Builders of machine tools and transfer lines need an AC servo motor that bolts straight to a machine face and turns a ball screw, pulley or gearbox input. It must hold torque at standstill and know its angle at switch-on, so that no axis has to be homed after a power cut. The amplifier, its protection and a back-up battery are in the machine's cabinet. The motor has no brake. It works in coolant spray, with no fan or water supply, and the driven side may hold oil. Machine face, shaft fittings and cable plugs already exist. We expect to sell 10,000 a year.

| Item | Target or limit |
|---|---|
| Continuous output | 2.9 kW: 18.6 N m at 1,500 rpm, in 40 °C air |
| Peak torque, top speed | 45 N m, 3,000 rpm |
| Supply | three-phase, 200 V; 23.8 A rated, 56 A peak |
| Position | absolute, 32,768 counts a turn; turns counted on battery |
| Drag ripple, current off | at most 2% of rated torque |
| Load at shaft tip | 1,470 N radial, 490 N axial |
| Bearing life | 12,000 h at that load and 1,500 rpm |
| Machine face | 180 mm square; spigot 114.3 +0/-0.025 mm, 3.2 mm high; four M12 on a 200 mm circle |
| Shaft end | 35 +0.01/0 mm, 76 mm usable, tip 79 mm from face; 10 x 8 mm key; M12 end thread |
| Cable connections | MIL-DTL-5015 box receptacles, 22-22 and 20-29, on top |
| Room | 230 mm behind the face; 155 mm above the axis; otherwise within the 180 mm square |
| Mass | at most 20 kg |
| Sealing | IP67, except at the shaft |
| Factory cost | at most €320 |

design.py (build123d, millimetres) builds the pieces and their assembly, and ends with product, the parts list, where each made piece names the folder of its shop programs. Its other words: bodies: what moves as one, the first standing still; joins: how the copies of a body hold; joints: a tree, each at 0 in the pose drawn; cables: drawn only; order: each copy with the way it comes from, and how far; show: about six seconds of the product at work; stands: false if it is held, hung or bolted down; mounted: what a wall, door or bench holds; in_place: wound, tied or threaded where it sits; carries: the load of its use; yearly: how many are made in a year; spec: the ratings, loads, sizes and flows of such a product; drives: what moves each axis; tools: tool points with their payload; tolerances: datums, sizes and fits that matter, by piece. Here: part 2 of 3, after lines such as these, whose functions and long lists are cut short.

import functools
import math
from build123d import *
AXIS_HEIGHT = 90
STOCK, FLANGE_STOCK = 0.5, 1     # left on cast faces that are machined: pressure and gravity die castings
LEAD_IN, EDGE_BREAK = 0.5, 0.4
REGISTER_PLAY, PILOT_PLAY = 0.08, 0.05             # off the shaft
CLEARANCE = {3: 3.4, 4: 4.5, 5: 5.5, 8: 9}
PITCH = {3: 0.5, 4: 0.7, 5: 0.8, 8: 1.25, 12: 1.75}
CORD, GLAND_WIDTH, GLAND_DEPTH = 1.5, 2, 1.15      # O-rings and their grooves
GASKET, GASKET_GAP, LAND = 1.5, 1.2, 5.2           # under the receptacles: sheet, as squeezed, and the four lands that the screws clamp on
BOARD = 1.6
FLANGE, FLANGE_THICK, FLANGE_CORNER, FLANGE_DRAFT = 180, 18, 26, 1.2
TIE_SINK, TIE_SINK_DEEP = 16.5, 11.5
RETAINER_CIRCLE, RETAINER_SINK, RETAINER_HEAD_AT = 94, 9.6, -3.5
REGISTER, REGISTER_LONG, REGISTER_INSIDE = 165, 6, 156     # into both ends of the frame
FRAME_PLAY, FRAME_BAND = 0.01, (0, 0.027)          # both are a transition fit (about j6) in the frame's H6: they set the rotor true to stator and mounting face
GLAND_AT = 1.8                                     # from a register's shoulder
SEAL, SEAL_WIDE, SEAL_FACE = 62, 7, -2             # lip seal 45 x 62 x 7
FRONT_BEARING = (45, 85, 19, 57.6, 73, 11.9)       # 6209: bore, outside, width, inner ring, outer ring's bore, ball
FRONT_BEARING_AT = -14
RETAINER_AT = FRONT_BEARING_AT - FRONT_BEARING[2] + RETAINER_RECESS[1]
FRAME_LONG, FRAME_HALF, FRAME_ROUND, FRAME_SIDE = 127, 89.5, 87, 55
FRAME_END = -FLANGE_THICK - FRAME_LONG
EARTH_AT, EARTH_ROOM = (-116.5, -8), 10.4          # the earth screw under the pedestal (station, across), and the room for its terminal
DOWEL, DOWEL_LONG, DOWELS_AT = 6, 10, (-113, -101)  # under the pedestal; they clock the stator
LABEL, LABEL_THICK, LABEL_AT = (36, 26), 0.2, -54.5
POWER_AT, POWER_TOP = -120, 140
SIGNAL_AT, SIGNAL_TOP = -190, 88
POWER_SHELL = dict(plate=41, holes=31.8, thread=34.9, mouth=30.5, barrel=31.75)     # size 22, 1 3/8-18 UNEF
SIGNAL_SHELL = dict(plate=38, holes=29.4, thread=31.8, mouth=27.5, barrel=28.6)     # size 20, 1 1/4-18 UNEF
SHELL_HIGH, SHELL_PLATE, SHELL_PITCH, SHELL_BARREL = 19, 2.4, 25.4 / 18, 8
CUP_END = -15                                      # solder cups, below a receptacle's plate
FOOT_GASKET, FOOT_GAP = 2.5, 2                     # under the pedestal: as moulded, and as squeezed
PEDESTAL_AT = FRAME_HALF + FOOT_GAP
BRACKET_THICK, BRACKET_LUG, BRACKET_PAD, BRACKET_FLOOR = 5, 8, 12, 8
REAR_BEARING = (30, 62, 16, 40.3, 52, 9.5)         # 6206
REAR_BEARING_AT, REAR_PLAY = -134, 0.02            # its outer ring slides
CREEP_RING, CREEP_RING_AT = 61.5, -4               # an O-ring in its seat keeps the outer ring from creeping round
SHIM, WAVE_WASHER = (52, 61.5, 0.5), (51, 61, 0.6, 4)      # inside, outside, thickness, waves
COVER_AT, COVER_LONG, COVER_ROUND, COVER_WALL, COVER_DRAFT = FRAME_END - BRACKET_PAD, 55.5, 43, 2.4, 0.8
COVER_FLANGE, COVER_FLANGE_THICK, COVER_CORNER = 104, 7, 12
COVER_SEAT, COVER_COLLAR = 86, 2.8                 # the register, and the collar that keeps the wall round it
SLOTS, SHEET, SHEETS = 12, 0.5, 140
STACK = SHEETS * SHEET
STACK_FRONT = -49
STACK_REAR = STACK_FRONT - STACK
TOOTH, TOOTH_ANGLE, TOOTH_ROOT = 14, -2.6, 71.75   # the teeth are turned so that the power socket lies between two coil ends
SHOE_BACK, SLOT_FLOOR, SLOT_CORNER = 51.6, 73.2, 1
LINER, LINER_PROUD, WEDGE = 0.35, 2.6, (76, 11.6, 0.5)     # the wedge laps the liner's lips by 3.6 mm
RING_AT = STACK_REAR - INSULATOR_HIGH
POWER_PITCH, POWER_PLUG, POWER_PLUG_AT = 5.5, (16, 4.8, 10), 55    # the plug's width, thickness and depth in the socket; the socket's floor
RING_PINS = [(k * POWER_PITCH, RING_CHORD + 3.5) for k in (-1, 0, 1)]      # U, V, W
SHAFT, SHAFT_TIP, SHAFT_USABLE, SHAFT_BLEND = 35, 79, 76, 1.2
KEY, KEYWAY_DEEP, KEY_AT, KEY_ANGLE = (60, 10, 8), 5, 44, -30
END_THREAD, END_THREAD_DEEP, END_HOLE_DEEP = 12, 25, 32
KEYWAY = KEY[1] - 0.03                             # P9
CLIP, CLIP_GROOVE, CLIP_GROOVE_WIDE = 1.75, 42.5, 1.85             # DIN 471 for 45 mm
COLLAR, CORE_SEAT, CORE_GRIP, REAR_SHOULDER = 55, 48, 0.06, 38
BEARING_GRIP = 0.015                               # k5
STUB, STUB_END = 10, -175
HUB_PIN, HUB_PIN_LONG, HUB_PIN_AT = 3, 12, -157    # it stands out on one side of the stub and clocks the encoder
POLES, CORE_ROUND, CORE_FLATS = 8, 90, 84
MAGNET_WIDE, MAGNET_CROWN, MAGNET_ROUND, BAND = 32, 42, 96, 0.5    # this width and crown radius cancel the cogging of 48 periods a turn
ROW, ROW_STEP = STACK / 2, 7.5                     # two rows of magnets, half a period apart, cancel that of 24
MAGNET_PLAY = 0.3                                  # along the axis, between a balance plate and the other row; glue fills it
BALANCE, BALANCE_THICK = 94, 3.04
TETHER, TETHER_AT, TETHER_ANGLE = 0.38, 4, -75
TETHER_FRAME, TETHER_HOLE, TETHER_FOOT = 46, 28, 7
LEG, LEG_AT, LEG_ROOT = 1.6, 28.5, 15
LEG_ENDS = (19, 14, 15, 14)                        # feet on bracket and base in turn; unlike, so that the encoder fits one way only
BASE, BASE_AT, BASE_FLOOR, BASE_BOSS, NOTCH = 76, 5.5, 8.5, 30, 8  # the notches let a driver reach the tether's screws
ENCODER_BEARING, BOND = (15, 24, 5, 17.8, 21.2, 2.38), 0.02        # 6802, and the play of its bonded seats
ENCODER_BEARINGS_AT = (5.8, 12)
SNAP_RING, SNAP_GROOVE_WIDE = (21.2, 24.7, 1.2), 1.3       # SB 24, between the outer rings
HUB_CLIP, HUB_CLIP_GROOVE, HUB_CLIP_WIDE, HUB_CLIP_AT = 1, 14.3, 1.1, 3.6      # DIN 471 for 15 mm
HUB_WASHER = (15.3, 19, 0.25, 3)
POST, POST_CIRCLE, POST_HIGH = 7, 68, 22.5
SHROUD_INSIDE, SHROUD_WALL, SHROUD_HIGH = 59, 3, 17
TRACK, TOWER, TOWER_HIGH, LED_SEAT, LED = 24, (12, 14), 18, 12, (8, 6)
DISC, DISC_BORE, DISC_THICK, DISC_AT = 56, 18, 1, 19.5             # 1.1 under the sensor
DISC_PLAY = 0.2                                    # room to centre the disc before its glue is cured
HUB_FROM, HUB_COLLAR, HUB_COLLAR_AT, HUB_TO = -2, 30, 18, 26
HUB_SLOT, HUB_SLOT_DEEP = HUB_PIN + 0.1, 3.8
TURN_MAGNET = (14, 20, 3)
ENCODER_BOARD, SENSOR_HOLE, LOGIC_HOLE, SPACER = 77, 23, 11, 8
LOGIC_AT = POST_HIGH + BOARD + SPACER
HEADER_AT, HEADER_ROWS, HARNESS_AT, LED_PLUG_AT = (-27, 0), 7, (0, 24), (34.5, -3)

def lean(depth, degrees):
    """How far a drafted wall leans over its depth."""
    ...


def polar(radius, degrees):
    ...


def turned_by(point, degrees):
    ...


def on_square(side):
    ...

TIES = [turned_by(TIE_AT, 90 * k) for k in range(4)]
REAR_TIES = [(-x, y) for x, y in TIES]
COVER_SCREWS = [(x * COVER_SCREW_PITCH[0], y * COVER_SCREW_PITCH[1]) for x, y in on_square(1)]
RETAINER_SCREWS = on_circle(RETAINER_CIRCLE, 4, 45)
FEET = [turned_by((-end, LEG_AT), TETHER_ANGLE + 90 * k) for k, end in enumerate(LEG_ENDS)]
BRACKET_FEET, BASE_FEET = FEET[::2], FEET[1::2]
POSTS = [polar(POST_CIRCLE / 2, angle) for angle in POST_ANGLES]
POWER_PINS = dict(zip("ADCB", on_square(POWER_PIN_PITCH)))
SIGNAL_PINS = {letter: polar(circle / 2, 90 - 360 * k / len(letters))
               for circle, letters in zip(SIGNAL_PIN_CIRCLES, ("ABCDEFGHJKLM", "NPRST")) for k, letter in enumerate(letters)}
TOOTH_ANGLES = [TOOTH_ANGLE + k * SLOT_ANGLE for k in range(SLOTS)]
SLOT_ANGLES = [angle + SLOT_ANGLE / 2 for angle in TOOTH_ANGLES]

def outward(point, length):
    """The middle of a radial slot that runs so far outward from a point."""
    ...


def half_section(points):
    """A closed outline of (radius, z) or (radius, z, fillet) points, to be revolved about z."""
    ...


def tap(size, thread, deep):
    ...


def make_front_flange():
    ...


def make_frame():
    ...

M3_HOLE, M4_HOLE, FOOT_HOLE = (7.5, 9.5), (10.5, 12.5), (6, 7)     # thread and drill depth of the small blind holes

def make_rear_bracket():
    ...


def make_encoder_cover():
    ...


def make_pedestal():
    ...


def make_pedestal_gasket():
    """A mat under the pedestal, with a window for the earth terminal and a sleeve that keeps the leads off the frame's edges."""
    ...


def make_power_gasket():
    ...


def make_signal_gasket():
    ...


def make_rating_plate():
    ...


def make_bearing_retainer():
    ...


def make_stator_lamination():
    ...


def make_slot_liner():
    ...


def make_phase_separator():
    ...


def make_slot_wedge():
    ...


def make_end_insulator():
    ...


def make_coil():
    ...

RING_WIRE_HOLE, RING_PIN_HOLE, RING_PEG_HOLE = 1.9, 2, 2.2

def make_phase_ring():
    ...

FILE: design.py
# ================================================================ rotor
JOURNAL, REAR_JOURNAL = FRONT_BEARING[0] + BEARING_GRIP, REAR_BEARING[0] + BEARING_GRIP
COLLAR_FRONT, COLLAR_REAR = FRONT_BEARING_AT - FRONT_BEARING[2], STACK_FRONT + BALANCE_THICK
SEAT_END, JOURNAL_END = STACK_REAR - BALANCE_THICK - 2, REAR_BEARING_AT - REAR_BEARING[2] - 1
SHOULDER = SHAFT_TIP - SHAFT_USABLE
SHAFT_FRONT = [(SHAFT / 2 - 1, SHAFT_TIP), (SHAFT / 2, SHAFT_TIP - 1), (SHAFT / 2, SHOULDER, SHAFT_BLEND), (JOURNAL / 2 - 1, SHOULDER), (JOURNAL / 2, SHOULDER - 2),
               (JOURNAL / 2, COLLAR_FRONT), (COLLAR / 2 - LEAD_IN, COLLAR_FRONT), (COLLAR / 2, COLLAR_FRONT - LEAD_IN), (COLLAR / 2, COLLAR_REAR)]
SHAFT_REAR = [((STUB - 0.02) / 2 - LEAD_IN, STUB_END), ((STUB - 0.02) / 2, STUB_END + LEAD_IN), ((STUB - 0.02) / 2, JOURNAL_END),
              (REAR_JOURNAL / 2 - LEAD_IN, JOURNAL_END), (REAR_JOURNAL / 2, JOURNAL_END + 1), (REAR_JOURNAL / 2, REAR_BEARING_AT),
              (REAR_SHOULDER / 2 - LEAD_IN, REAR_BEARING_AT), (REAR_SHOULDER / 2, REAR_BEARING_AT + LEAD_IN), (REAR_SHOULDER / 2, SEAT_END),
              ((CORE_SEAT + CORE_GRIP) / 2 - LEAD_IN, SEAT_END), ((CORE_SEAT + CORE_GRIP) / 2, SEAT_END + 1.5), ((CORE_SEAT + CORE_GRIP) / 2, COLLAR_REAR)]
END_SINK, STUB_SINK = 12.6, 4.8                    # 60 degree centres in both tapped ends
HUB_PIN_HOLE = HUB_PIN - 0.02


def make_shaft():
    with BuildPart() as shaft:
        revolve(half_section([(0, SHAFT_TIP), *SHAFT_FRONT, *reversed(SHAFT_REAR), (0, STUB_END)]), Axis.Z)
        with BuildSketch(Plane.XY.offset(FRONT_BEARING_AT)):
            Circle(JOURNAL)
            Circle(CLIP_GROOVE / 2, mode=Mode.SUBTRACT)
        extrude(amount=CLIP_GROOVE_WIDE, mode=Mode.SUBTRACT)
        for place, hole, sink in ((Pos(0, 0, SHAFT_TIP), tap(END_THREAD, END_THREAD_DEEP, END_HOLE_DEEP), END_SINK), (Pos(0, 0, STUB_END) * Rot(180, 0, 0), tap(4, *M4_HOLE), STUB_SINK)):
            with Locations(place):
                add(hole, mode=Mode.SUBTRACT)
                Cone(0, sink / 2, lean(sink / 2, 60), align=(Align.CENTER, Align.CENTER, Align.MAX), mode=Mode.SUBTRACT)
        with BuildSketch(Plane.YZ.offset(SHAFT / 2 - KEYWAY_DEEP)):
            with Locations((0, KEY_AT)):
                SlotOverall(KEY[0], KEYWAY, rotation=90)
        extrude(amount=KEY[2], mode=Mode.SUBTRACT)
        with BuildSketch(Plane.YZ):
            with Locations((0, HUB_PIN_AT)):
                Circle(HUB_PIN_HOLE / 2)
        extrude(amount=STUB, both=True, mode=Mode.SUBTRACT)
    return shaft.part


ROWS = ((0, ROW_STEP), (ROW, 0))                    # rear and front: where each begins on the core, and its angle


def make_rotor_core():
    with BuildPart() as core:
        for start, angle in ROWS:
            with BuildSketch(Plane.XY.offset(start)):
                Circle(CORE_ROUND / 2)
                RegularPolygon(CORE_FLATS / 2, POLES, major_radius=False, rotation=angle + 180 / POLES, mode=Mode.INTERSECT)
                Circle(CORE_SEAT / 2, mode=Mode.SUBTRACT)
            extrude(amount=ROW)
        chamfer(core.edges().filter_by(GeomType.CIRCLE).filter_by(lambda edge: edge.radius < CORE_SEAT / 2 + 1), 1)
    return core.part


def make_balance_plate():
    with BuildPart() as plate:
        with BuildSketch():
            Circle(BALANCE / 2)
            Circle(CORE_SEAT / 2, mode=Mode.SUBTRACT)
        extrude(amount=BALANCE_THICK)
        chamfer(plate.edges().filter_by(GeomType.CIRCLE).group_by(SortBy.RADIUS)[0].sort_by(Axis.Z)[-1], LEAD_IN)
    return plate.part


# ================================================================ encoder
def tether_outline():
    """A frame with four legs in a pinwheel, as (x, y, corner radius). Each pair of legs gives along one axis and none lets it turn."""
    frame, inner, outer, foot = TETHER_FRAME / 2, LEG_AT - LEG / 2, LEG_AT + LEG / 2, TETHER_FOOT / 2
    corners = []
    for k, end in enumerate(LEG_ENDS):
        leg = [(frame, outer, 2), (foot - end, outer, 0.8), (foot - end, LEG_AT + foot, 1.5), (-foot - end, LEG_AT + foot, 3), (-foot - end, LEG_AT - foot, 3),
               (foot - end, LEG_AT - foot, 1.5), (foot - end, inner, 0.8), (LEG_ROOT, inner, 2), (LEG_ROOT, frame, 2)]
        corners += [(*turned_by((x, y), TETHER_ANGLE + 90 * k), radius) for x, y, radius in leg]
    return corners


TETHER_SCREW_HOLE = 3.2


def make_encoder_tether():
    corners = tether_outline()
    with BuildPart() as tether:
        with BuildSketch() as outline:
            Polygon(*[(x, y) for x, y, _ in corners], align=None)
            for x, y, radius in corners:
                fillet(outline.vertices().sort_by_distance((x, y, 0))[0], radius)
            Circle(TETHER_HOLE / 2, mode=Mode.SUBTRACT)
            with Locations(*FEET):
                Circle(TETHER_SCREW_HOLE / 2, mode=Mode.SUBTRACT)
        extrude(amount=TETHER)
    return tether.part


def notched_disc(diameter):
    with BuildSketch(mode=Mode.PRIVATE) as disc:
        Circle(diameter / 2)
        with Locations(*[outward(foot, 12) for foot in BRACKET_FEET]):
            SlotCenterToCenter(12, NOTCH, mode=Mode.SUBTRACT)
    return disc.sketch


FOOT_AT, BOSS_END = TETHER_AT + TETHER, ENCODER_BEARINGS_AT[1] + ENCODER_BEARING[2]
SEAT, LED_BORE = (ENCODER_BEARING[1] + BOND) / 2, LED[0] + 0.1
BASE_BORE = [(SEAT + 0.3, BASE_AT), (SEAT, BASE_AT + 0.3), (SEAT, BOSS_END + 1)]
SNAP_RING_AT = ENCODER_BEARINGS_AT[0] + ENCODER_BEARING[2]
SNAP_GROOVE_AT = SNAP_RING_AT - (SNAP_GROOVE_WIDE - SNAP_RING[2]) / 2


@functools.cache
def base_casting():
    low, floor = (Align.CENTER, Align.CENTER, Align.MIN), Plane.XY.offset(BASE_FLOOR)
    with BuildPart() as casting:
        with BuildSketch(Plane.XY.offset(BASE_AT)):
            add(notched_disc(BASE))
        extrude(amount=BASE_FLOOR - BASE_AT, taper=3)
        with BuildSketch(floor):                   # shroud, open at the notches and at the tower
            Circle(SHROUD_INSIDE / 2 + SHROUD_WALL)
            Circle(SHROUD_INSIDE / 2, mode=Mode.SUBTRACT)
            with Locations(*[outward(foot, 0) for foot in BRACKET_FEET]):
                Rectangle(20, NOTCH + 3, mode=Mode.SUBTRACT)
            with Locations((SHROUD_INSIDE / 2, -3)):
                Rectangle(14, 25, mode=Mode.SUBTRACT)
        extrude(amount=SHROUD_HIGH - BASE_FLOOR, taper=2.2)
        with Locations((0, 0, BASE_FLOOR)):
            Cone(BASE_BOSS / 2 + 0.3, BASE_BOSS / 2, BOSS_END - BASE_FLOOR, align=low)
        fillet(casting.edges(Select.LAST).group_by(Axis.Z)[0], 1)
        with Locations(*[(x, y, BASE_FLOOR) for x, y in POSTS]):
            Cone(POST / 2 + 0.45, POST / 2, POST_HIGH + STOCK - BASE_FLOOR, align=low)
        with Locations(*[(x, y, BASE_FLOOR) for x, y in BASE_FEET]):
            Cone(TETHER_FOOT / 2 + 0.2, TETHER_FOOT / 2, 5, align=low)
        with BuildSketch(floor):                   # two cheeks that hold the LED; its leads leave between them
            with Locations((TRACK, 0)):
                with GridLocations(0, TOWER[1] / 2 + 1.8, 1, 2):
                    RectangleRounded(TOWER[0], TOWER[1] / 2 - 1.8, 1.2)
        extrude(amount=TOWER_HIGH - BASE_FLOOR, taper=2)
        fillet(casting.edges(Select.LAST).group_by(Axis.Z)[0], 0.6)
        with Locations(*[(x, y, FOOT_AT - STOCK) for x, y in BASE_FEET]):
            Cone(TETHER_FOOT / 2 - 0.1, TETHER_FOOT / 2 + 0.1, BASE_AT - FOOT_AT + STOCK, align=low)
        revolve(half_section([(0, BASE_AT), (SEAT - 0.8, BASE_AT), (SEAT - 0.3, BOSS_END - 0.8), (SEAT + LEAD_IN, BOSS_END), (0, BOSS_END)]), Axis.Z, mode=Mode.SUBTRACT)
    return casting.part


def make_encoder_base():
    with BuildPart() as base:
        add(base_casting())
        split(bisect_by=Plane.XY.offset(FOOT_AT))
        split(bisect_by=Plane.XY.offset(POST_HIGH), keep=Keep.BOTTOM)
        revolve(half_section([(0, BASE_AT), *BASE_BORE, (0, BASE_BORE[-1][1])]), Axis.Z, mode=Mode.SUBTRACT)
        with BuildSketch(Plane.XY.offset(SNAP_GROOVE_AT)):
            Circle(SNAP_RING[1] / 2)
        extrude(amount=SNAP_GROOVE_WIDE, mode=Mode.SUBTRACT)
        with Locations((TRACK, 0, LED_SEAT)):
            Cylinder(LED_BORE / 2, TOWER_HIGH, align=(Align.CENTER, Align.CENTER, Align.MIN), mode=Mode.SUBTRACT)
        with Locations(*[Pos(x, y, FOOT_AT) * Rot(180, 0, 0) for x, y in BASE_FEET]):
            add(tap(3, *FOOT_HOLE), mode=Mode.SUBTRACT)
        with Locations(*[(x, y, POST_HIGH) for x, y in POSTS]):
            add(tap(3, *M3_HOLE), mode=Mode.SUBTRACT)
    return base.part


HUB_FLOOR, HUB_STEP = COVER_AT - STUB_END, HUB_TO - TURN_MAGNET[2]
HUB_JOURNAL, DISC_SEAT, MAGNET_SEAT = (ENCODER_BEARING[0] - BOND) / 2, (DISC_BORE - DISC_PLAY) / 2, (TURN_MAGNET[0] - PILOT_PLAY) / 2
HUB_FRONT = [(HUB_JOURNAL - LEAD_IN, HUB_FROM), (HUB_JOURNAL, HUB_FROM + LEAD_IN), (HUB_JOURNAL, BOSS_END), (ENCODER_BEARING[3] / 2, BOSS_END),
             (ENCODER_BEARING[3] / 2, HUB_COLLAR_AT), (HUB_COLLAR / 2, HUB_COLLAR_AT)]
HUB_REAR = [(MAGNET_SEAT - 0.3, HUB_TO), (MAGNET_SEAT, HUB_TO - 0.3), (MAGNET_SEAT, HUB_STEP), (DISC_SEAT - 0.3, HUB_STEP), (DISC_SEAT, HUB_STEP - 0.3),
            (DISC_SEAT, DISC_AT), (HUB_COLLAR / 2, DISC_AT)]
HUB_BORE = [(STUB / 2 + LEAD_IN, HUB_FROM), (STUB / 2, HUB_FROM + LEAD_IN), (STUB / 2, HUB_FLOOR), (CLEARANCE[4] / 2, HUB_FLOOR)]


def make_disc_hub():
    with BuildPart() as hub:
        revolve(half_section([*HUB_FRONT, *reversed(HUB_REAR), (CLEARANCE[4] / 2, HUB_TO), *reversed(HUB_BORE)]), Axis.Z)
        with BuildSketch(Plane.XY.offset(HUB_CLIP_AT)):
            Circle(ENCODER_BEARING[0])
            Circle(HUB_CLIP_GROOVE / 2, mode=Mode.SUBTRACT)
        extrude(amount=HUB_CLIP_WIDE, mode=Mode.SUBTRACT)
        with BuildSketch(Plane.XY.offset(HUB_FROM)):
            Rectangle(STUB, HUB_SLOT, align=(Align.MIN, Align.CENTER))
        extrude(amount=HUB_SLOT_DEEP, mode=Mode.SUBTRACT)
    return hub.part


def encoder_board(centre_hole):
    with BuildPart() as board:
        with BuildSketch():
            add(notched_disc(ENCODER_BOARD))
            Circle(centre_hole / 2, mode=Mode.SUBTRACT)
            with Locations(*POSTS):
                Circle(3.2 / 2, mode=Mode.SUBTRACT)
        extrude(amount=BOARD)
    return board.part


def make_sensor_board():
    return encoder_board(SENSOR_HOLE)


def make_logic_board():
    return encoder_board(LOGIC_HOLE)


# ================================================================ bought parts
def ring(inside, outside, high):
    with BuildPart() as part:
        with BuildSketch():
            Circle(outside / 2)
            Circle(inside / 2, mode=Mode.SUBTRACT)
        extrude(amount=high)
    return part.part


def cap_screw(size, length):
    """ISO 4762."""
    head, key = {3: (5.5, 2.5), 4: (7, 3), 5: (8.5, 4), 8: (13, 6)}[size]
    with BuildPart() as screw:
        revolve(half_section([(0, size), (head / 2 - size / 12, size), (head / 2, size * 0.9), (head / 2, 0), (size / 2, 0), (size / 2, 0.4 - length), (size / 2 - 0.4, -length), (0, -length)]), Axis.Z)
        with BuildSketch(Plane.XY.offset(size)):
            RegularPolygon(key / 2, 6, major_radius=False)
        extrude(amount=-0.55 * size, mode=Mode.SUBTRACT)
    return screw.part


def pan_screw(size, length):
    """ISO 7045, cross recess."""
    head, high = {3: (5.6, 2.4), 4: (8, 3.1)}[size]
    with BuildPart() as screw:
        revolve(half_section([(0, high), (head / 2, high), (head / 2, 0), (size / 2, 0), (size / 2, 0.36 - length), (size / 2 - 0.36, -length), (0, -length)]), Axis.Z)
        fillet(screw.edges().sort_by(Axis.Z)[-1], 0.55 * high)
        with BuildSketch(Plane.XY.offset(high)):
            Rectangle(size, size / 4.5)
            Rectangle(size / 4.5, size)
        extrude(amount=-0.6 * high, mode=Mode.SUBTRACT)
    return screw.part


def dowel_pin(diameter, length):
    """ISO 2338."""
    with BuildPart() as dowel:
        Cylinder(diameter / 2, length, align=(Align.CENTER, Align.CENTER, Align.MIN))
        chamfer(dowel.edges().filter_by(GeomType.CIRCLE), diameter / 10)
    return dowel.part


SPACER_STUD = 6


def make_spacer():
    with BuildPart() as spacer:
        with BuildSketch():
            RegularPolygon(5.5 / 2, 6, major_radius=False)
        extrude(amount=SPACER)
        Cylinder(3 / 2, SPACER_STUD, align=(Align.CENTER, Align.CENTER, Align.MAX))
        with Locations((0, 0, SPACER)):
            Hole(3 / 2, 6)
    return spacer.part


def inner_ring(bearing):
    bore, outside, wide, shoulder, _, ball = bearing
    with BuildPart() as part:
        add(ring(bore, shoulder, wide))
        chamfer(part.edges().filter_by(GeomType.CIRCLE).group_by(SortBy.RADIUS)[0], 1 if wide > 10 else 0.3)
        with Locations((0, 0, wide / 2)):
            Torus((bore + outside) / 4, ball / 2 + 0.04, mode=Mode.SUBTRACT)
    return part.part


def outer_ring(bearing):
    bore, outside, wide, shoulder, lip, ball = bearing
    edge, sunk, seal = (1, 0.6, 2) if wide > 10 else (0.3, 0.3, 0.9)
    side = [(lip / 2, seal), (shoulder / 2 + 0.05, seal), (shoulder / 2 + 0.05, sunk), (lip / 2, sunk), (lip / 2, 0), (outside / 2 - edge, 0), (outside / 2, edge)]
    with BuildPart() as part:
        revolve(half_section([*side, *[(r, wide - z) for r, z in reversed(side)]]), Axis.Z)
        with Locations((0, 0, wide / 2)):
            Torus((bore + outside) / 4, ball / 2)
    return part.part


def make_oil_seal():
    """Its open side and main lip, at z = 0, face the oil of the driven machine."""
    shaft = FRONT_BEARING[0] / 2
    with BuildPart() as seal:
        revolve(half_section([(shaft + 0.3, SEAL_WIDE), (SEAL / 2 - 0.4, SEAL_WIDE), (SEAL / 2 + 0.1, SEAL_WIDE - 0.4), (SEAL / 2 + 0.1, 0.8), (SEAL / 2 - 0.4, 0), (SEAL / 2 - 2, 0),
                              (SEAL / 2 - 2, SEAL_WIDE - 2), (shaft + 3, SEAL_WIDE - 2), (shaft + 3, 1), (shaft + 1, 0.6), (shaft - 0.3, 2), (shaft + 1, 4.5)]), Axis.Z)
    return seal.part


def o_ring(outside):
    with BuildPart() as part:
        Torus((outside - CORD) / 2, CORD / 2)
    return part.part


def circlip(groove, thick, back, eye):
    """DIN 471: back is its greatest width, eye the size of the holes in its lugs."""
    with BuildPart() as clip:
        with BuildSketch():
            with Locations((-0.2 * back, 0)):
                Circle(groove / 2 + 0.8 * back)
            with Locations(*[(groove / 2 + 1.1 * eye, side * 1.9 * eye) for side in (-1, 1)]):
                Circle(1.3 * eye)
                Circle(eye / 2, mode=Mode.SUBTRACT)
            Circle(groove / 2, mode=Mode.SUBTRACT)
            Rectangle(groove, 1.6 * eye, align=(Align.MIN, Align.CENTER), mode=Mode.SUBTRACT)
        extrude(amount=thick)
    return clip.part


def make_snap_ring():
    with BuildPart() as clip:
        add(ring(*SNAP_RING))
        Box(SNAP_RING[1], 4, 3 * SNAP_RING[2], align=(Align.MIN, Align.CENTER, Align.CENTER), mode=Mode.SUBTRACT)
    return clip.part


WAVE_ROOM = REAR_BEARING_AT - REAR_BEARING[2] - SHIM[2] - FRAME_END + BRACKET_FLOOR
HUB_WASHER_ROOM = ENCODER_BEARINGS_AT[0] - HUB_CLIP_AT - HUB_CLIP


def wave_washer(inside, outside, thick, waves, room):
    rise = (room + 0.3 - thick) / 2
    rims = [Edge.make_spline([Vector(*polar(d / 2, a), rise * (1 + math.cos(math.radians(waves * a))) - 0.15) for a in range(0, 360, 5)], periodic=True) for d in (inside, outside)]
    with BuildPart() as washer:
        add(Solid.extrude(Face.make_surface_from_curves(*rims), (0, 0, thick)))
    return washer.part


def make_key():
    with BuildPart() as key:
        with BuildSketch():
            SlotOverall(KEY[0], KEY[1])
        extrude(amount=KEY[2])
        chamfer(key.edges().filter_by(Plane.XY), 0.4)
    return key.part


def magnet_section():
    with BuildSketch(mode=Mode.PRIVATE) as loaf:
        with Locations((MAGNET_ROUND / 2 - MAGNET_CROWN, 0)):
            Circle(MAGNET_CROWN)
        with Locations((CORE_FLATS / 2, 0)):
            Rectangle(MAGNET_WIDE, MAGNET_WIDE, align=(Align.MIN, Align.CENTER), mode=Mode.INTERSECT)
    return loaf.sketch


def make_magnet():
    with BuildPart() as magnet:
        extrude(magnet_section(), amount=ROW - MAGNET_PLAY)
    return magnet.part


def make_retaining_band():
    """The tape lies on the crowns of one row and spans the gaps between them."""
    centre, edge = MAGNET_ROUND / 2 - MAGNET_CROWN, math.degrees(math.asin(MAGNET_WIDE / 2 / MAGNET_CROWN))
    with BuildPart() as band:
        with BuildSketch():
            for radius, mode in ((MAGNET_CROWN + BAND, Mode.ADD), (MAGNET_CROWN, Mode.SUBTRACT)):
                crown = [(centre + x, y) for x, y in (polar(radius, angle) for angle in (-edge, 0, edge))]
                crowns = [[turned_by(point, 360 * k / POLES) for point in crown] for k in range(POLES + 1)]
                with BuildLine():
                    for points, onward in zip(crowns, crowns[1:]):
                        ThreePointArc(*points)
                        Line(points[-1], onward[0])
                make_face(mode=mode)
        extrude(amount=ROW)
    return band.part


def insert_side(shell):
    """The insulating insert, with the collar that holds it in its shell."""
    r = shell["barrel"] / 2 - 1.5
    return [(r, 4), (r, 2), (r + 1, 2), (r + 1, 0), (r, 0), (r, -SHELL_BARREL), (0, -SHELL_BARREL)]


def receptacle_shell(shell):
    """The plate stands on z = 0."""
    top, crest = SHELL_PLATE + SHELL_HIGH, shell["thread"] / 2
    thread = [(crest - 0.75 * (k % 2 == 0), top - 1.2 - k * SHELL_PITCH / 2) for k in range(23)]
    with BuildPart() as part:
        with BuildSketch():
            RectangleRounded(shell["plate"], shell["plate"], 3)
            with Locations(*on_square(shell["holes"])):
                Circle(3.2 / 2, mode=Mode.SUBTRACT)
        extrude(amount=SHELL_PLATE)
        revolve(half_section([(0, top), (crest - 0.75, top), *thread, (crest - 0.75, 0), (shell["barrel"] / 2, 0), (shell["barrel"] / 2, -SHELL_BARREL), (0, -SHELL_BARREL)]), Axis.Z)
        revolve(half_section([(0, top), (shell["mouth"] / 2 + 0.4, top), (shell["mouth"] / 2, top - 0.4), (shell["mouth"] / 2, 4), *insert_side(shell)]), Axis.Z, mode=Mode.SUBTRACT)
        with Locations((0, shell["mouth"] / 2 - 0.3, 4)):
            Box(2.2, 1.8, top - 5, align=(Align.CENTER, Align.CENTER, Align.MIN))
    return part.part


def receptacle_insert(shell, pins, pin):
    with BuildPart() as part:
        revolve(half_section([(0, 4), *insert_side(shell)]), Axis.Z)
        with Locations(*pins.values()):
            add(pin, mode=Mode.SUBTRACT)
    return part.part


def contact(pin, cup, tip):
    with BuildPart() as part:
        revolve(half_section([(0, tip), (pin / 2, tip), (pin / 2, 0), (cup / 2, 0), (cup / 2, -2), (pin / 2, -2), (pin / 2, -SHELL_BARREL - 1),
                              (cup / 2, -SHELL_BARREL - 1), (cup / 2, CUP_END), (0, CUP_END)]), Axis.Z)
        fillet(part.edges().sort_by(Axis.Z)[-1], 0.48 * pin)
    return part.part


def make_earth_terminal():
    """Crimp ring terminal for M4; its barrel points along +y."""
    with BuildPart() as terminal:
        with BuildSketch():
            Circle(4.7)
            Rectangle(5, 9, align=(Align.CENTER, Align.MIN))
            Circle(4.3 / 2, mode=Mode.SUBTRACT)
        extrude(amount=1)
        with BuildSketch(Plane.XZ.offset(-7)):
            with Locations((0, 2.6)):
                Circle(2.6)
        extrude(amount=-7)
    return terminal.part

def make_led():
    """A point source in a can, under a lens that makes its light parallel."""
    r, high = LED[0] / 2, LED[1]
    with BuildPart() as led:
        revolve(half_section([(0, 0), (r, 0), (r, high - 1.5), (r - 0.5, high - 1.5), (r - 0.5, high, 1.4), (0, high)]), Axis.Z)
        with GridLocations(2.5, 0, 2, 1):
            Box(0.5, 0.5, 2.5, align=(Align.CENTER, Align.CENTER, Align.MAX))
    return led.part


def plug_outline(wide, thick):
    """A plug's section with its polarising rib."""
    with BuildSketch(mode=Mode.PRIVATE) as outline:
        Rectangle(wide, thick)
        with Locations((-wide / 4, thick / 2)):
            Rectangle(0.6, 0.6)
    return outline.sketch


def socket(outside, wide, thick, deep):
    """Stands on z = 0 and opens toward +z."""
    with BuildPart() as part:
        Box(outside, thick + 1.6, deep + 1, align=(Align.CENTER, Align.CENTER, Align.MIN))
        with BuildSketch(Plane.XY.offset(1)):
            add(plug_outline(wide - 0.04, thick - 0.04))           # it grips its plug
        extrude(amount=deep, mode=Mode.SUBTRACT)
    return part.part


def plug(wide, thick, deep, grip=2):
    with BuildPart() as part:
        with BuildSketch(Plane.XY.offset(1)):
            add(plug_outline(wide, thick))
        extrude(amount=deep + grip)
    return part.part


POWER_PLUG_GRIP = 8
HARNESS_PLUG, LED_PLUG = (15.8, 2.6, 3.2), (2.4, 1.4, 3.2)         # width, thickness and depth in the socket


def make_power_socket():
    """It lies on the phase ring and opens toward +z; its three pins are bent down toward -y."""
    wide, thick, deep = POWER_PLUG
    tails = POWER_PLUG_AT - RING_PINS[0][1]
    with BuildPart() as part:
        add(socket(wide + 1.6, *POWER_PLUG))
        Box(wide + 1.6, thick + 1.6, tails + 2.5, align=(Align.CENTER, Align.CENTER, Align.MAX))
        with BuildSketch(Plane.XZ.offset(thick / 2 + 0.8)):
            with Locations(*[(x, -tails) for x, _ in RING_PINS]):
                Circle(RING_PIN_HOLE / 2 - 0.1)
        extrude(amount=BOARD + 1.2)
    return part.part


def make_stack_header():
    with BuildPart() as header:
        Box(4, 2 * HEADER_ROWS, 2.5, align=(Align.CENTER, Align.CENTER, Align.MIN))
        with GridLocations(2, 2, 2, HEADER_ROWS):
            Box(0.5, 0.5, SPACER - 1.5, align=(Align.CENTER, Align.CENTER, Align.MIN))
    return header.part


def make_stack_socket():
    with BuildPart() as part:
        Box(4, 2 * HEADER_ROWS, 5, align=(Align.CENTER, Align.CENTER, Align.MIN))
        with Locations((0, 0, 1)):
            with GridLocations(2, 2, 2, HEADER_ROWS):
                Box(0.5, 0.5, 4, align=(Align.CENTER, Align.CENTER, Align.MIN), mode=Mode.SUBTRACT)
    return part.part


# ================================================================ places
def forward(station, angle=0):
    """On the motor's axis, with z toward the shaft's tip."""
    return Pos(station, 0, AXIS_HEIGHT) * Plane.YZ.location * Rot(0, 0, angle)


def rearward(station, angle=0):
    """On the motor's axis, with z toward the encoder."""
    return forward(station) * Rot(0, 180, 0) * Rot(0, 0, angle)


def in_encoder(height, angle=0):
    return rearward(COVER_AT - height, angle)


def on_top(station, height):
    return Pos(station, 0, AXIS_HEIGHT + height)


FLIP = Rot(0, 180, 0)
WASHER_M8, WASHER_M4, WASHER_M3, EARTH_WASHER = (8.1, 12.7, 2), (4.3, 9, 0.5), (3.2, 7, 0.5), (4.3, 8, 0.5)
SEAL_M5, SEAL_M3 = (5, 9, 1), (3, 7.5, 1)          # bonded seals, with their lips on the screw
STACK_MIDDLE = STACK_FRONT - STACK / 2
GLAND_MIDDLE = GLAND_AT + GLAND_WIDTH / 2
HUB_ANGLE = 180 - KEY_ANGLE
POWER = on_top(POWER_AT, POWER_TOP - SHELL_HIGH - SHELL_PLATE)
SIGNAL = on_top(SIGNAL_AT, SIGNAL_TOP - SHELL_HIGH - SHELL_PLATE)
UNDER_PLATE = Pos(0, 0, -(GASKET + GASKET_GAP) / 2)
EARTH = on_top(EARTH_AT[0], FRAME_HALF) * Pos(0, EARTH_AT[1]) * Rot(0, 0, -90)
POWER_SOCKET = rearward(RING_AT) * Pos(0, POWER_PLUG_AT, BOARD + POWER_PLUG[1] / 2 + 0.8) * Rot(-90, 0, 180)
HARNESS_HIGH = LOGIC_AT + BOARD + HARNESS_PLUG[1] / 2 + 0.8
HARNESS = in_encoder(HARNESS_HIGH) * Pos(HARNESS_AT[0], HARNESS_AT[1] - 2) * Rot(-90, 0, 0)
LED_SOCKET = in_encoder(POST_HIGH) * Pos(*LED_PLUG_AT) * FLIP * Rot(0, 0, 90)

if __name__ == "__main__":
    lamination, insulator, liner, wedge, coil = make_stator_lamination(), make_end_insulator(), make_slot_liner(), make_slot_wedge(), make_coil()
    magnet, band, balance_plate, frame_ring, spacer = make_magnet(), make_retaining_band(), make_balance_plate(), o_ring(REGISTER), make_spacer()
    separator, small_inner, small_outer = make_phase_separator(), inner_ring(ENCODER_BEARING), outer_ring(ENCODER_BEARING)
    tie_screw, dowel, seal_m5, seal_m3 = cap_screw(8, 25), dowel_pin(DOWEL, DOWEL_LONG), ring(*SEAL_M5), ring(*SEAL_M3)
    washer_m8, washer_m4, washer_m3 = ring(*WASHER_M8), ring(*WASHER_M4), ring(*WASHER_M3)
    retainer_screw, cover_screw, tether_screw = cap_screw(5, 35), cap_screw(4, 16), cap_screw(3, 6)
    power_screw, signal_screw, board_screw = pan_screw(3, 40), pan_screw(3, 10), pan_screw(3, 6)
    power_pin, signal_pin = contact(3.6, 6, 19), contact(1.6, 2.6, 15.5)
    tie_seats = [*[forward(-TIE_SINK_DEEP) * Pos(p) for p in TIES], *[rearward(FRAME_END - BRACKET_LUG) * Pos(p) for p in REAR_TIES]]
    power_seats = [POWER * Pos(*p, SHELL_PLATE) for p in on_square(POWER_SHELL["holes"])]
    signal_seats = [SIGNAL * Pos(*p, SHELL_PLATE) for p in on_square(SIGNAL_SHELL["holes"])]
    retainer_seats = [forward(RETAINER_HEAD_AT) * Pos(p) for p in RETAINER_SCREWS]
    cover_seats = [in_encoder(COVER_FLANGE_THICK) * Pos(p) for p in COVER_SCREWS]
    tether_seats = [in_encoder(FOOT_AT) * Pos(p) for p in BRACKET_FEET]
    base_seats = [in_encoder(TETHER_AT) * Pos(p) * FLIP for p in BASE_FEET]
    board_seats = [in_encoder(LOGIC_AT + BOARD) * Pos(p) for p in POSTS]
    assembly = Compound(children=[
        forward(-FLANGE_THICK) * make_frame(),  # Frame-1
        forward(0) * make_front_flange(),  # Front flange-1
        rearward(FRAME_END) * make_rear_bracket(),  # Rear bracket-1
        rearward(COVER_AT) * make_encoder_cover(),  # Encoder cover-1
        on_top(POWER_AT, PEDESTAL_AT) * make_pedestal(),  # Pedestal-1
        on_top(POWER_AT, PEDESTAL_AT - (FOOT_GASKET + FOOT_GAP) / 2) * make_pedestal_gasket(),  # Pedestal gasket-1
        on_top(LABEL_AT, FRAME_HALF) * make_rating_plate(),  # Rating plate-1
        *[seat * washer_m8 for seat in tie_seats],  # Spring washer M8
        *[seat * Pos(0, 0, WASHER_M8[2]) * tie_screw for seat in tie_seats],  # Housing screw
        *[seat * washer_m4 for seat in [*cover_seats, in_encoder(HUB_TO)]],  # Spring washer M4
        *[seat * Pos(0, 0, WASHER_M4[2]) * cover_screw for seat in cover_seats],  # Cover screw
        *[forward(x) * frame_ring for x in (-FLANGE_THICK - GLAND_MIDDLE, FRAME_END + GLAND_MIDDLE)],  # Frame O-ring
        in_encoder(GLAND_MIDDLE) * o_ring(COVER_SEAT),  # Cover O-ring-1
        # stator
        *[on_top(station, FRAME_HALF - DOWEL_LONG) * dowel for station in DOWELS_AT],  # Stator dowel
        *[rearward(STACK_FRONT - k * SHEET) * lamination for k in range(SHEETS)],  # Stator lamination
        *[place * insulator for place in (forward(STACK_FRONT, -TOOTH_ANGLE), rearward(STACK_REAR, TOOTH_ANGLE))],  # End insulator
        *[rearward(STACK_MIDDLE, angle) * liner for angle in SLOT_ANGLES],  # Slot liner
        *[rearward(STACK_MIDDLE, angle) * Pos(SHOE_BACK + LINER, 0) * Rot(0, 90, 0) * wedge for angle in SLOT_ANGLES],  # Slot wedge
        *[rearward(STACK_MIDDLE, angle) * separator for angle in SLOT_ANGLES],  # Phase separator
        *[rearward(STACK_MIDDLE, angle) * coil for angle in TOOTH_ANGLES],  # Coil
        rearward(RING_AT) * make_phase_ring(),  # Phase ring-1
        POWER_SOCKET * make_power_socket(),  # Power socket-1
        POWER_SOCKET * plug(*POWER_PLUG, POWER_PLUG_GRIP),  # Power plug-1
        EARTH * make_earth_terminal(),  # Earth terminal-1
        EARTH * Pos(0, 0, 1) * ring(*EARTH_WASHER),  # Earth washer-1
        EARTH * Pos(0, 0, 1 + EARTH_WASHER[2]) * pan_screw(4, 8),  # Earth screw-1
        # rotor and bearings
        forward(0, KEY_ANGLE) * make_shaft(),  # Shaft-1
        forward(KEY_AT, KEY_ANGLE) * Pos(SHAFT / 2 - KEYWAY_DEEP, 0) * Rot(0, 90, 0) * make_key(),  # Key-1
        forward(STACK_REAR) * make_rotor_core(),  # Rotor core-1
        *[forward(x) * balance_plate for x in (STACK_FRONT, STACK_REAR - BALANCE_THICK)],  # Balance plate
        *[forward(STACK_REAR + start + MAGNET_PLAY / 2, angle + 360 * k / POLES) * magnet for start, angle in ROWS for k in range(POLES)],  # Magnet
        *[forward(STACK_REAR + start, angle) * band for start, angle in ROWS],  # Retaining band
        forward(HUB_PIN_AT, KEY_ANGLE) * Pos(0.2 - STUB / 2, 0) * Rot(0, 90, 0) * dowel_pin(HUB_PIN, HUB_PIN_LONG),  # Hub pin-1
        rearward(FRONT_BEARING_AT) * inner_ring(FRONT_BEARING),  # Front bearing inner ring-1
        rearward(FRONT_BEARING_AT) * outer_ring(FRONT_BEARING),  # Front bearing outer ring-1
        rearward(REAR_BEARING_AT) * inner_ring(REAR_BEARING),  # Rear bearing inner ring-1
        rearward(REAR_BEARING_AT) * outer_ring(REAR_BEARING),  # Rear bearing outer ring-1
        forward(FRONT_BEARING_AT) * circlip(CLIP_GROOVE, CLIP, 4.7, 2.5),  # Circlip-1
        rearward(RETAINER_AT) * make_bearing_retainer(),  # Bearing retainer-1
        *[seat * seal_m5 for seat in retainer_seats],  # Sealing washer M5
        *[seat * Pos(0, 0, SEAL_M5[2]) * retainer_screw for seat in retainer_seats],  # Retainer screw
        rearward(SEAL_FACE) * make_oil_seal(),  # Oil seal-1
        rearward(REAR_BEARING_AT - REAR_BEARING[2]) * ring(*SHIM),  # Shim-1
        forward(FRAME_END - BRACKET_FLOOR) * wave_washer(*WAVE_WASHER, WAVE_ROOM),  # Wave washer-1
        rearward(FRAME_END - CREEP_RING_AT - GLAND_WIDTH / 2) * o_ring(CREEP_RING + 2 * CORD),  # Bearing O-ring-1
        # encoder
        in_encoder(0) * make_encoder_base(),  # Encoder base-1
        in_encoder(TETHER_AT) * make_encoder_tether(),  # Encoder tether-1
        *[seat * washer_m3 for seat in base_seats + board_seats + tether_seats],  # Spring washer M3
        *[seat * Pos(0, 0, WASHER_M3[2]) * board_screw for seat in base_seats],  # Base screw
        *[seat * Pos(0, 0, WASHER_M3[2]) * tether_screw for seat in tether_seats],  # Tether screw
        *[in_encoder(height) * small_inner for height in ENCODER_BEARINGS_AT],  # Encoder bearing inner ring
        *[in_encoder(height) * small_outer for height in ENCODER_BEARINGS_AT],  # Encoder bearing outer ring
        in_encoder(SNAP_RING_AT) * make_snap_ring(),  # Snap ring-1
        in_encoder(HUB_CLIP_AT + HUB_CLIP) * wave_washer(*HUB_WASHER, HUB_WASHER_ROOM),  # Hub wave washer-1
        in_encoder(HUB_CLIP_AT, 60) * circlip(HUB_CLIP_GROOVE, HUB_CLIP, 2.2, 1.7),  # Hub circlip-1
        in_encoder(LED_SEAT) * Pos(TRACK, 0) * make_led(),  # Infrared LED-1
        in_encoder(0, HUB_ANGLE) * make_disc_hub(),  # Disc hub-1
        in_encoder(DISC_AT) * ring(DISC_BORE, DISC, DISC_THICK),  # Code disc-1
        in_encoder(HUB_STEP) * ring(*TURN_MAGNET),  # Turn magnet-1
        in_encoder(HUB_TO + WASHER_M4[2]) * cover_screw,  # Hub screw-1
        in_encoder(POST_HIGH) * make_sensor_board(),  # Sensor board-1
        in_encoder(LOGIC_AT) * make_logic_board(),  # Logic board-1
        *[in_encoder(POST_HIGH + BOARD) * Pos(p) * spacer for p in POSTS],  # Board spacer
        *[seat * Pos(0, 0, WASHER_M3[2]) * board_screw for seat in board_seats],  # Board screw
        in_encoder(POST_HIGH + BOARD) * Pos(HEADER_AT) * make_stack_header(),  # Stack header-1
        in_encoder(LOGIC_AT) * Pos(HEADER_AT) * FLIP * make_stack_socket(),  # Stack socket-1
        LED_SOCKET * socket(4, *LED_PLUG),  # LED socket-1
        LED_SOCKET * plug(*LED_PLUG),  # LED plug-1
        HARNESS * socket(18.25, *HARNESS_PLUG),  # Harness socket-1
        HARNESS * plug(*HARNESS_PLUG),  # Harness plug-1
        # receptacles
        POWER * UNDER_PLATE * make_power_gasket(),  # Power gasket-1
        POWER * receptacle_shell(POWER_SHELL),  # Power receptacle-1
        POWER * receptacle_insert(POWER_SHELL, POWER_PINS, power_pin),  # Power insert-1
        *[POWER * Pos(p) * power_pin for p in POWER_PINS.values()],  # Power pin
        SIGNAL * UNDER_PLATE * make_signal_gasket(),  # Signal gasket-1
        SIGNAL * receptacle_shell(SIGNAL_SHELL),  # Encoder receptacle-1
        SIGNAL * receptacle_insert(SIGNAL_SHELL, SIGNAL_PINS, signal_pin),  # Encoder insert-1
        *[SIGNAL * Pos(p) * signal_pin for p in SIGNAL_PINS.values()],  # Encoder pin
        *[seat * seal_m3 for seat in power_seats + signal_seats],  # Sealing washer M3
        *[seat * Pos(0, 0, SEAL_M3[2]) * power_screw for seat in power_seats],  # Pedestal screw
        *[seat * Pos(0, 0, SEAL_M3[2]) * signal_screw for seat in signal_seats],  # Receptacle screw
    ])

# ================================================================ product
def copies(name, count, first=1):
    return [f"{name}-{k}" for k in range(first, first + count)]


def spot(place, x, y, z, way):
    """A cable's point and heading, given in a piece's own coordinates."""
    point = (place * Pos(x, y, z)).position
    heading = ((place * Pos(x, y, z) * Pos(*way)).position - point).normalized()
    return ["stator", [round(v, 2) for v in point], [round(v, 3) for v in heading]]


def made(folder, material, finish, **more):
    return {"folder": folder, "material": material, "finish": finish, **more}


def bought(name, finish, material, grams, **more):
    return {"bought": name, "finish": finish, "material": material, "grams": grams, **more}


def true_seat(diameter, z, size):
    """A bore that runs true to its piece's register."""
    return {"at": [diameter / 2, 0, z], "size": size, "position": 0.025}


def end_shield(shoulder, tie, *seats):
    """Datums and close sizes of flange and bracket: joint face, register and a screw hole; both lands of the register, and the seats that run true to it."""
    places = [[(REGISTER - FRAME_PLAY) / 2, 0, shoulder - z] for z in (GLAND_AT / 2, GLAND_AT + GLAND_WIDTH + 0.5)]
    return {"datums": [[FRAME_ROUND, 0, shoulder], places[1], [*tie, shoulder + 3]], "features": [*[{"at": at, "size": list(FRAME_BAND)} for at in places], *seats]}


def step(names, way, travel):
    return {"put": names if isinstance(names, list) else [names], "from": list(way), "travel": travel}


FRONT, REAR, ABOVE = (1, 0, 0), (-1, 0, 0), (0, 0, 1)
UP, DOWN = (0, 0, 1), (0, 0, -1)
KEY_WAY = (0, *polar(1, KEY_ANGLE))
LAMINATIONS, COILS, INSULATORS = copies("Stator lamination", SHEETS), copies("Coil", SLOTS), copies("End insulator", 2)
LINERS, WEDGES, SEPARATORS = copies("Slot liner", SLOTS), copies("Slot wedge", SLOTS), copies("Phase separator", SLOTS)
MAGNETS, BANDS = copies("Magnet", 2 * POLES), copies("Retaining band", 2)
MAGNET_WAYS = [(0, *polar(1, angle + 360 * k / POLES)) for _, angle in ROWS for k in range(POLES)]
FRONT_RINGS = ["Front bearing inner ring-1", "Front bearing outer ring-1"]
REAR_RINGS = ["Rear bearing inner ring-1", "Rear bearing outer ring-1"]
SMALL_INNER, SMALL_OUTER = copies("Encoder bearing inner ring", 2), copies("Encoder bearing outer ring", 2)
POWER_RECEPTACLE = "receptacle MS3102R22-22P, sealed, four size 8 pins, 46 A"
SIGNAL_RECEPTACLE = "receptacle MS3102R20-29P, sealed, seventeen size 16 pins"
FRONT_UNIT, REAR_UNIT = "ball bearing 6209-2RS, 45 x 85 x 19", "ball bearing 6206-2RS, 30 x 62 x 16"
SMALL_UNIT = "ball bearing 6802-2RZ, 15 x 24 x 5"

# Rails, all from the amplifier in its cabinet, which also has the fuses, the overload trip, the contactor and the stop circuit:
#   U, V, W  200 V, 23.8 A rated, 56 A peak: power pins A, B, C, 3.5 mm2 leads, keyed plug, phase ring, two branches of two coils a phase, in star
#   earth    power pin D, 3.5 mm2 lead, ring terminal on a bare spot of the frame under the pedestal; the housing's joint faces are left bare
#   +5 V     0.3 A: encoder pins H and G, harness, logic board, stack header, sensor board, LED lead
#   battery  3.6 V, 20 uA: encoder pins T and S, harness, changeover diodes, turn counter and turn sensors
#   signals  line driver to pins A to F; reset from pin R; pin J to the housing through a board post and the tether. There is no brake or fan.
# The angle between the code disc's zero and the magnets is measured at the final test and stored on the logic board.
LEAD, LEAD_BEND = 3, 10                            # thin-walled leads for 180 C
PLUG_TOP = 1 + POWER_PLUG[2] + POWER_PLUG_GRIP
UNDER_CUPS = POWER * Pos(0, 0, CUP_END - LEAD_BEND)
PLUG_POLES = {phase: spot(POWER_SOCKET, -x, 0, PLUG_TOP, UP) for phase, (x, _) in zip("UVW", RING_PINS)}
LEAD_WAYS = {"A": [PLUG_POLES["U"], spot(UNDER_CUPS, -15.8, POWER_PITCH, -LEAD_BEND, UP), spot(UNDER_CUPS, -5.2, 3.4, 0, (1, 0, 0))],
             "B": [PLUG_POLES["V"], spot(UNDER_CUPS, -15.8, 0, -LEAD_BEND, UP), spot(UNDER_CUPS, -5.2, -1.2, 0, (1, -0.3, 0))],
             "C": [PLUG_POLES["W"]],
             "D": [spot(EARTH, 0, 14, 2.6, (0, 1, 0)), spot(UNDER_CUPS, 27, 1.3, -0.4, (0, 1, 0.08)), spot(UNDER_CUPS, 17.8, 10.5, 0, (-1, 0, 0)),
                   spot(UNDER_CUPS, 4, 9.8, 0, (-1, -0.4, 0))]}
POWER_LEADS = [{"d": LEAD, "finish": f"{colour} plastic", "through": [*LEAD_WAYS[pin], spot(POWER, *POWER_PINS[pin], CUP_END, UP)]}
               for pin, colour in zip("ABCD", ("red", "white", "blue", "green"))]
# the pins that the plug's poles 1 to 12 lead to, and where each wire leaves the loop so that it passes the others: (across, height above the plug)
HARNESS_FAN = dict(A=(9, 15), B=(4, 16), C=(6, 11), D=(6, 13), E=(7, 9), F=(1, 14), G=(-4, 10), H=(-4, 15), J=(-5, 12), R=(-5, 9), S=(-8, 15), T=(-8, 11))
# a service loop behind the logic board, so that the cover comes off before the plug is drawn: (y, height above the plug, heading)
HARNESS_LOOP = [(28.2, 0, (0, 1, 0)), (31.7, 3.5, (0, 0, 1)), (28.2, 7, (0, -1, 0)), (0, 7, (0, -1, 0)), (-3.5, 10.5, (0, 0, 1)), (0, 14, (0, 1, 0))]
HARNESS_WIRES = [{"d": 1, "finish": f"{colour} plastic",
                  "through": [*[spot(in_encoder(HARNESS_HIGH), 1.25 * (5.5 - k), *point) for point in HARNESS_LOOP],
                              spot(in_encoder(HARNESS_HIGH), HARNESS_FAN[pin][0], 29, HARNESS_FAN[pin][1], (0, 1, 0)), spot(SIGNAL, *SIGNAL_PINS[pin], CUP_END, UP)]}
                 for k, (pin, colour) in enumerate(zip(HARNESS_FAN, ("blue", "white", "yellow", "grey", "green", "brown", "black", "red", "green", "violet", "white", "orange")))]
LED_WIRES = [{"d": 0.7, "finish": f"{colour} plastic",
              "through": [spot(in_encoder(LED_SEAT), TRACK + 1.25 * side, 0.6 * side, -2, (1, 0, 0)), spot(in_encoder(LED_SEAT), TRACK + 6, 0.5 * side, -2, (1, -0.1, 0.1)),
                          spot(LED_SOCKET, 0.5 * side, 0, LED_PLUG[2] + 3, DOWN)]}
             for side, colour in ((1, "red"), (-1, "black"))]

product = {
    "name": "AC servo motor, 2.9 kW, 180 mm flange",
    "yearly": 10000,
    "pieces": {
        "Frame": made("frame", "aluminium 6063-T6", "black paint"),
        "Front flange": made("front_flange", "aluminium A356", "black paint", inside="aluminium"),
        "Rear bracket": made("rear_bracket", "aluminium A380", "black paint"),
        "Encoder cover": made("encoder_cover", "aluminium A380", "black paint"),
        "Pedestal": made("pedestal", "aluminium A380", "black paint"),
        "Pedestal gasket": made("pedestal_gasket", "rubber NBR", "black rubber"),
        "Power gasket": made("power_gasket", "rubber NBR", "black rubber"),
        "Signal gasket": made("signal_gasket", "rubber NBR", "black rubber"),
        "Rating plate": made("rating_plate", "PET", "#c8c8cc plastic"),
        "Stator lamination": made("stator_lamination", "electrical steel M400-50A", "steel"),
        "End insulator": made("end_insulator", "PBT-GF30 V0", "#d8cf9a plastic"),
        "Slot liner": made("slot_liner", "PET", "#ece6d2 plastic", flexible=True),             # squeezed as it goes in; it springs out against the slot's walls
        "Slot wedge": made("slot_wedge", "PET", "#ece6d2 plastic"),
        "Phase separator": made("phase_separator", "PET", "#ece6d2 plastic", flexible=True),   # its legs give between the two coils
        "Coil": made("coil", "copper", "copper", flexible=True),
        "Phase ring": made("phase_ring", "FR4", "green plastic"),
        "Shaft": made("shaft", "steel C45", "steel"),
        "Rotor core": made("rotor_core", "structural steel S355", "steel"),
        "Balance plate": made("balance_plate", "aluminium 6061-T6", "aluminium"),
        "Bearing retainer": made("bearing_retainer", "structural steel S355", "zinc steel"),
        "Encoder base": made("encoder_base", "aluminium A380", "aluminium"),
        "Encoder tether": made("encoder_tether", "stainless spring steel 301", "stainless steel", flexible=True),
        "Disc hub": made("disc_hub", "stainless steel 303", "stainless steel"),
        "Sensor board": made("sensor_board", "FR4", "green plastic"),
        "Logic board": made("logic_board", "FR4", "green plastic"),
        # screws without a spring washer and the spacers are pre-coated with thread lock
        "Housing screw": {"bought": "ISO4762 M8x25", "finish": "blackened steel"},
        "Retainer screw": {"bought": "ISO4762 M5x35", "finish": "blackened steel"},
        "Cover screw": {"bought": "ISO4762 M4x16", "finish": "blackened steel"},
        "Base screw": {"bought": "ISO7045 M3x6"},
        "Tether screw": {"bought": "ISO4762 M3x6"},
        "Hub screw": {"bought": "ISO4762 M4x16"},
        "Pedestal screw": bought("pan head screw DIN 7985 M3 x 40, cross recess", "zinc steel", "cold-heading steel C10C", 2.1,
                                 threads=[{"male": True, "d": 3, "pitch": PITCH[3], "from": [0, 0, -15], "to": [0, 0, -40]}]),
        "Receptacle screw": {"bought": "ISO7045 M3x10", "finish": "zinc steel"},
        "Board screw": {"bought": "ISO7045 M3x6"},
        "Earth screw": {"bought": "ISO7045 M4x8"},
        "Spring washer M3": {"bought": "DIN137 M3", "finish": "zinc steel"},
        "Spring washer M4": {"bought": "DIN137 M4", "finish": "blackened steel"},
        "Earth washer": bought("serrated lock washer DIN 6798 A 4.3", "zinc steel", "spring steel", 0.14),
        "Sealing washer M3": bought("bonded seal M3, 3.6 x 7.5 x 1, nitrile lip", "zinc steel", "steel DC01", 0.2),
        "Sealing washer M5": bought("bonded seal M5, 5.7 x 9 x 1, nitrile lip", "blackened steel", "steel DC01", 0.25),
        "Stator dowel": {"bought": "ISO2338 6x10"},
        "Hub pin": {"bought": f"ISO2338 {HUB_PIN}x{HUB_PIN_LONG}"},
        "Spring washer M8": bought("spring washer DIN 7980 M8", "blackened steel", "spring steel", 1.2),
        "Frame O-ring": {"bought": f"ORING {REGISTER - 2 * CORD:g}x{CORD}", "material": "rubber NBR"},
        "Cover O-ring": {"bought": f"ORING {COVER_SEAT - 2 * CORD:g}x{CORD}", "material": "rubber NBR"},
        "Bearing O-ring": {"bought": f"ORING {CREEP_RING}x{CORD}", "material": "rubber NBR"},
        "Oil seal": bought("radial shaft seal TC 45 x 62 x 7", "black rubber", "rubber NBR", 16),
        "Front bearing inner ring": bought(FRONT_UNIT, "steel", "bearing steel 100Cr6", 130),
        "Front bearing outer ring": bought(FRONT_UNIT, "steel", "bearing steel 100Cr6", 290),
        "Rear bearing inner ring": bought(REAR_UNIT, "steel", "bearing steel 100Cr6", 60),
        "Rear bearing outer ring": bought(REAR_UNIT, "steel", "bearing steel 100Cr6", 140),
        "Circlip": bought("circlip DIN 471 45 x 1.75", "blackened steel", "spring steel", 7.5, flexible=True),
        "Shim": bought("bearing shim ring 52 x 61.5 x 0.5", "steel", "spring steel", 3.3),
        "Wave washer": bought("bearing preload wave washer 51 x 61 x 0.6, four waves, 3.8 high, 200 N at 2.5", "blackened steel", "spring steel", 4.2, flexible=True),
        "Key": bought("parallel key DIN 6885 A 10 x 8 x 60", "steel", "steel C45", 36),
        "Magnet": bought(f"neodymium magnet N42SH, loaf section 32 x 6, crown R42, {ROW - MAGNET_PLAY:g} long", "nickel", "neodymium", 41),
        "Retaining band": bought("resin-impregnated glass banding tape", "#b9a66b plastic", "glass fibre tape", 9.7),
        "Encoder bearing inner ring": bought(SMALL_UNIT, "steel", "bearing steel 100Cr6", 2.5),
        "Encoder bearing outer ring": bought(SMALL_UNIT, "steel", "bearing steel 100Cr6", 4.5),
        "Snap ring": bought("snap ring for bores SB 24", "blackened steel", "spring steel", 1.1, flexible=True),
        "Hub circlip": bought("circlip DIN 471 15 x 1", "blackened steel", "spring steel", 0.7, flexible=True),
        "Hub wave washer": bought("bearing preload wave washer 15.3 x 19 x 0.25, three waves, 1.7 high, 24 N at 1.2", "blackened steel", "spring steel", 0.2, flexible=True),
        "Code disc": bought("chrome-on-glass code disc 56 x 18 x 1, eleven Gray-code tracks and 1024 sine periods", "clear", "glass", 5.5),
        "Infrared LED": bought("collimated infrared LED for encoders, 8 mm can, 850 nm, 1.4 V 0.03 W", "clear", "glass", 0.6),
        "Turn magnet": bought("ring magnet 20 x 14 x 3, magnetised across", "dark grey plastic", "ferrite", 2.4),
        "Board spacer": bought("hexagon spacer M3 x 8, male and female", "brass", "brass C360", 1.7,
                               threads=[{"male": True, "d": 3, "pitch": 0.5, "from": [0, 0, 0], "to": [0, 0, -SPACER_STUD]},
                                        {"male": False, "d": 3, "pitch": 0.5, "from": [0, 0, SPACER], "to": [0, 0, SPACER - 6]}]),
        "Stack header": bought("pin header 2 x 7, 2 mm, surface mount", "black plastic", "PA6-GF30 V0", 0.5),
        "Stack socket": bought("pin socket 2 x 7, 2 mm, surface mount", "black plastic", "PA6-GF30 V0", 0.5),
        "LED socket": bought("socket JST BM02B-SRSS-TB", "white plastic", "PA6-GF30 V0", 0.1),
        "LED plug": bought("plug JST SHR-02V", "white plastic", "PBT-GF30 V0", 0.1),
        "Harness socket": bought("socket JST SM12B-GHS-TB", "white plastic", "PA6-GF30 V0", 0.5),
        "Harness plug": bought("plug JST GHR-12V", "white plastic", "PBT-GF30 V0", 0.4),
        "Power socket": bought("keyed socket, three poles at 5.5 mm, right angle, 500 V, 30 A, 60 A peak, 150 C", "black plastic", "PPS-GF40", 6),
        "Power plug": bought("keyed plug with latch, three poles at 5.5 mm, 500 V, 30 A, 60 A peak, 150 C", "black plastic", "PPS-GF40", 4),
        "Earth terminal": bought("crimp ring terminal 5.5-4", "tin", "copper", 1.6),
        "Power receptacle": bought(POWER_RECEPTACLE, "#1b1c1a paint", "aluminium A380", 22),
        "Power insert": bought(POWER_RECEPTACLE, "black plastic", "bakelite", 8),
        "Power pin": bought(POWER_RECEPTACLE, "silver", "brass C360", 4),
        "Encoder receptacle": bought(SIGNAL_RECEPTACLE, "#262d24 paint", "aluminium A380", 19),
        "Encoder insert": bought(SIGNAL_RECEPTACLE, "black plastic", "bakelite", 6),
        "Encoder pin": bought(SIGNAL_RECEPTACLE, "silver", "brass C360", 0.6),
    },
    "bodies": {
        "stator": ["Frame-1"],
        "rotor": ["Shaft-1", "Key-1", "Rotor core-1", *copies("Balance plate", 2), *MAGNETS, *BANDS, FRONT_RINGS[0], REAR_RINGS[0], "Circlip-1", "Hub pin-1",
                  "Disc hub-1", *SMALL_INNER, "Hub wave washer-1", "Hub circlip-1", "Code disc-1", "Turn magnet-1", "Spring washer M4-5", "Hub screw-1"],
    },
    "joins": [
        *[[a, b, "weld"] for a, b in zip(LAMINATIONS, LAMINATIONS[1:])],       # laser seams in the six grooves
        *[[sheet, "Frame-1", "press"] for sheet in (LAMINATIONS[0], LAMINATIONS[-1])],
        *[[dowel, "Frame-1", "press"] for dowel in copies("Stator dowel", 2)],
        *[[name, "Phase ring-1", "solder"] for name in (*COILS, "Power socket-1")],
        *[[coil, liner, "glue"] for coil, liner in zip(COILS, LINERS)],
        *[[liner, LAMINATIONS[SHEETS // 2], "glue"] for liner in LINERS],
        *[[wedge, liner, "glue"] for wedge, liner in zip(WEDGES, LINERS)],
        *[[insulator, sheet, "glue"] for insulator, sheet in zip(INSULATORS, (LAMINATIONS[0], LAMINATIONS[-1]))],
        *[[separator, wedge, "glue"] for separator, wedge in zip(SEPARATORS, WEDGES)],
        *[[name, "Shaft-1", "press"] for name in ("Rotor core-1", *copies("Balance plate", 2), FRONT_RINGS[0], REAR_RINGS[0], "Key-1", "Hub pin-1")],
        *[[plate, "Rotor core-1", "glue"] for plate in copies("Balance plate", 2)],    # aluminium loses most of its grip when hot
        *[[magnet, other, "glue"] for k, magnet in enumerate(MAGNETS) for other in ("Rotor core-1", BANDS[k // POLES])],
        ["Circlip-1", "Shaft-1", "snap"], ["Hub circlip-1", "Disc hub-1", "snap"], ["Snap ring-1", "Encoder base-1", "snap"],
        # the encoder's bearings are bonded while the wave washer presses them, so that they keep no play
        *[[name, "Disc hub-1", "glue"] for name in SMALL_INNER],
        *[[name, "Encoder base-1", "glue"] for name in SMALL_OUTER],
        ["Oil seal-1", "Front flange-1", "press"],
        ["Rating plate-1", "Frame-1", "glue"],
        ["Code disc-1", "Disc hub-1", "glue"], ["Turn magnet-1", "Disc hub-1", "glue"],
        ["Infrared LED-1", "Encoder base-1", "glue"],
        ["Stack header-1", "Sensor board-1", "solder"], ["LED socket-1", "Sensor board-1", "solder"],
        ["Stack socket-1", "Logic board-1", "solder"], ["Harness socket-1", "Logic board-1", "solder"],
        ["LED plug-1", "LED socket-1", "press"],
        ["Harness plug-1", "Harness socket-1", "press"], ["Power plug-1", "Power socket-1", "press"],      # both also have a latch
    ],
    "joints": [{"name": "shaft", "type": "hinge", "on": "stator", "moves": "rotor", "at": [0, 0, AXIS_HEIGHT], "axis": [1, 0, 0]}],
    "drives": [{"joint": "shaft", "by": ["Coil-1", "Magnet-1"], "rated": 18.6, "peak": 45, "speed": 18000, "brake": False}],
    "tools": [{"on": "Shaft-1", "at": [SHAFT_TIP, 0, AXIS_HEIGHT], "payload_kg": 150}],
    "cables": POWER_LEADS + HARNESS_WIRES + LED_WIRES,
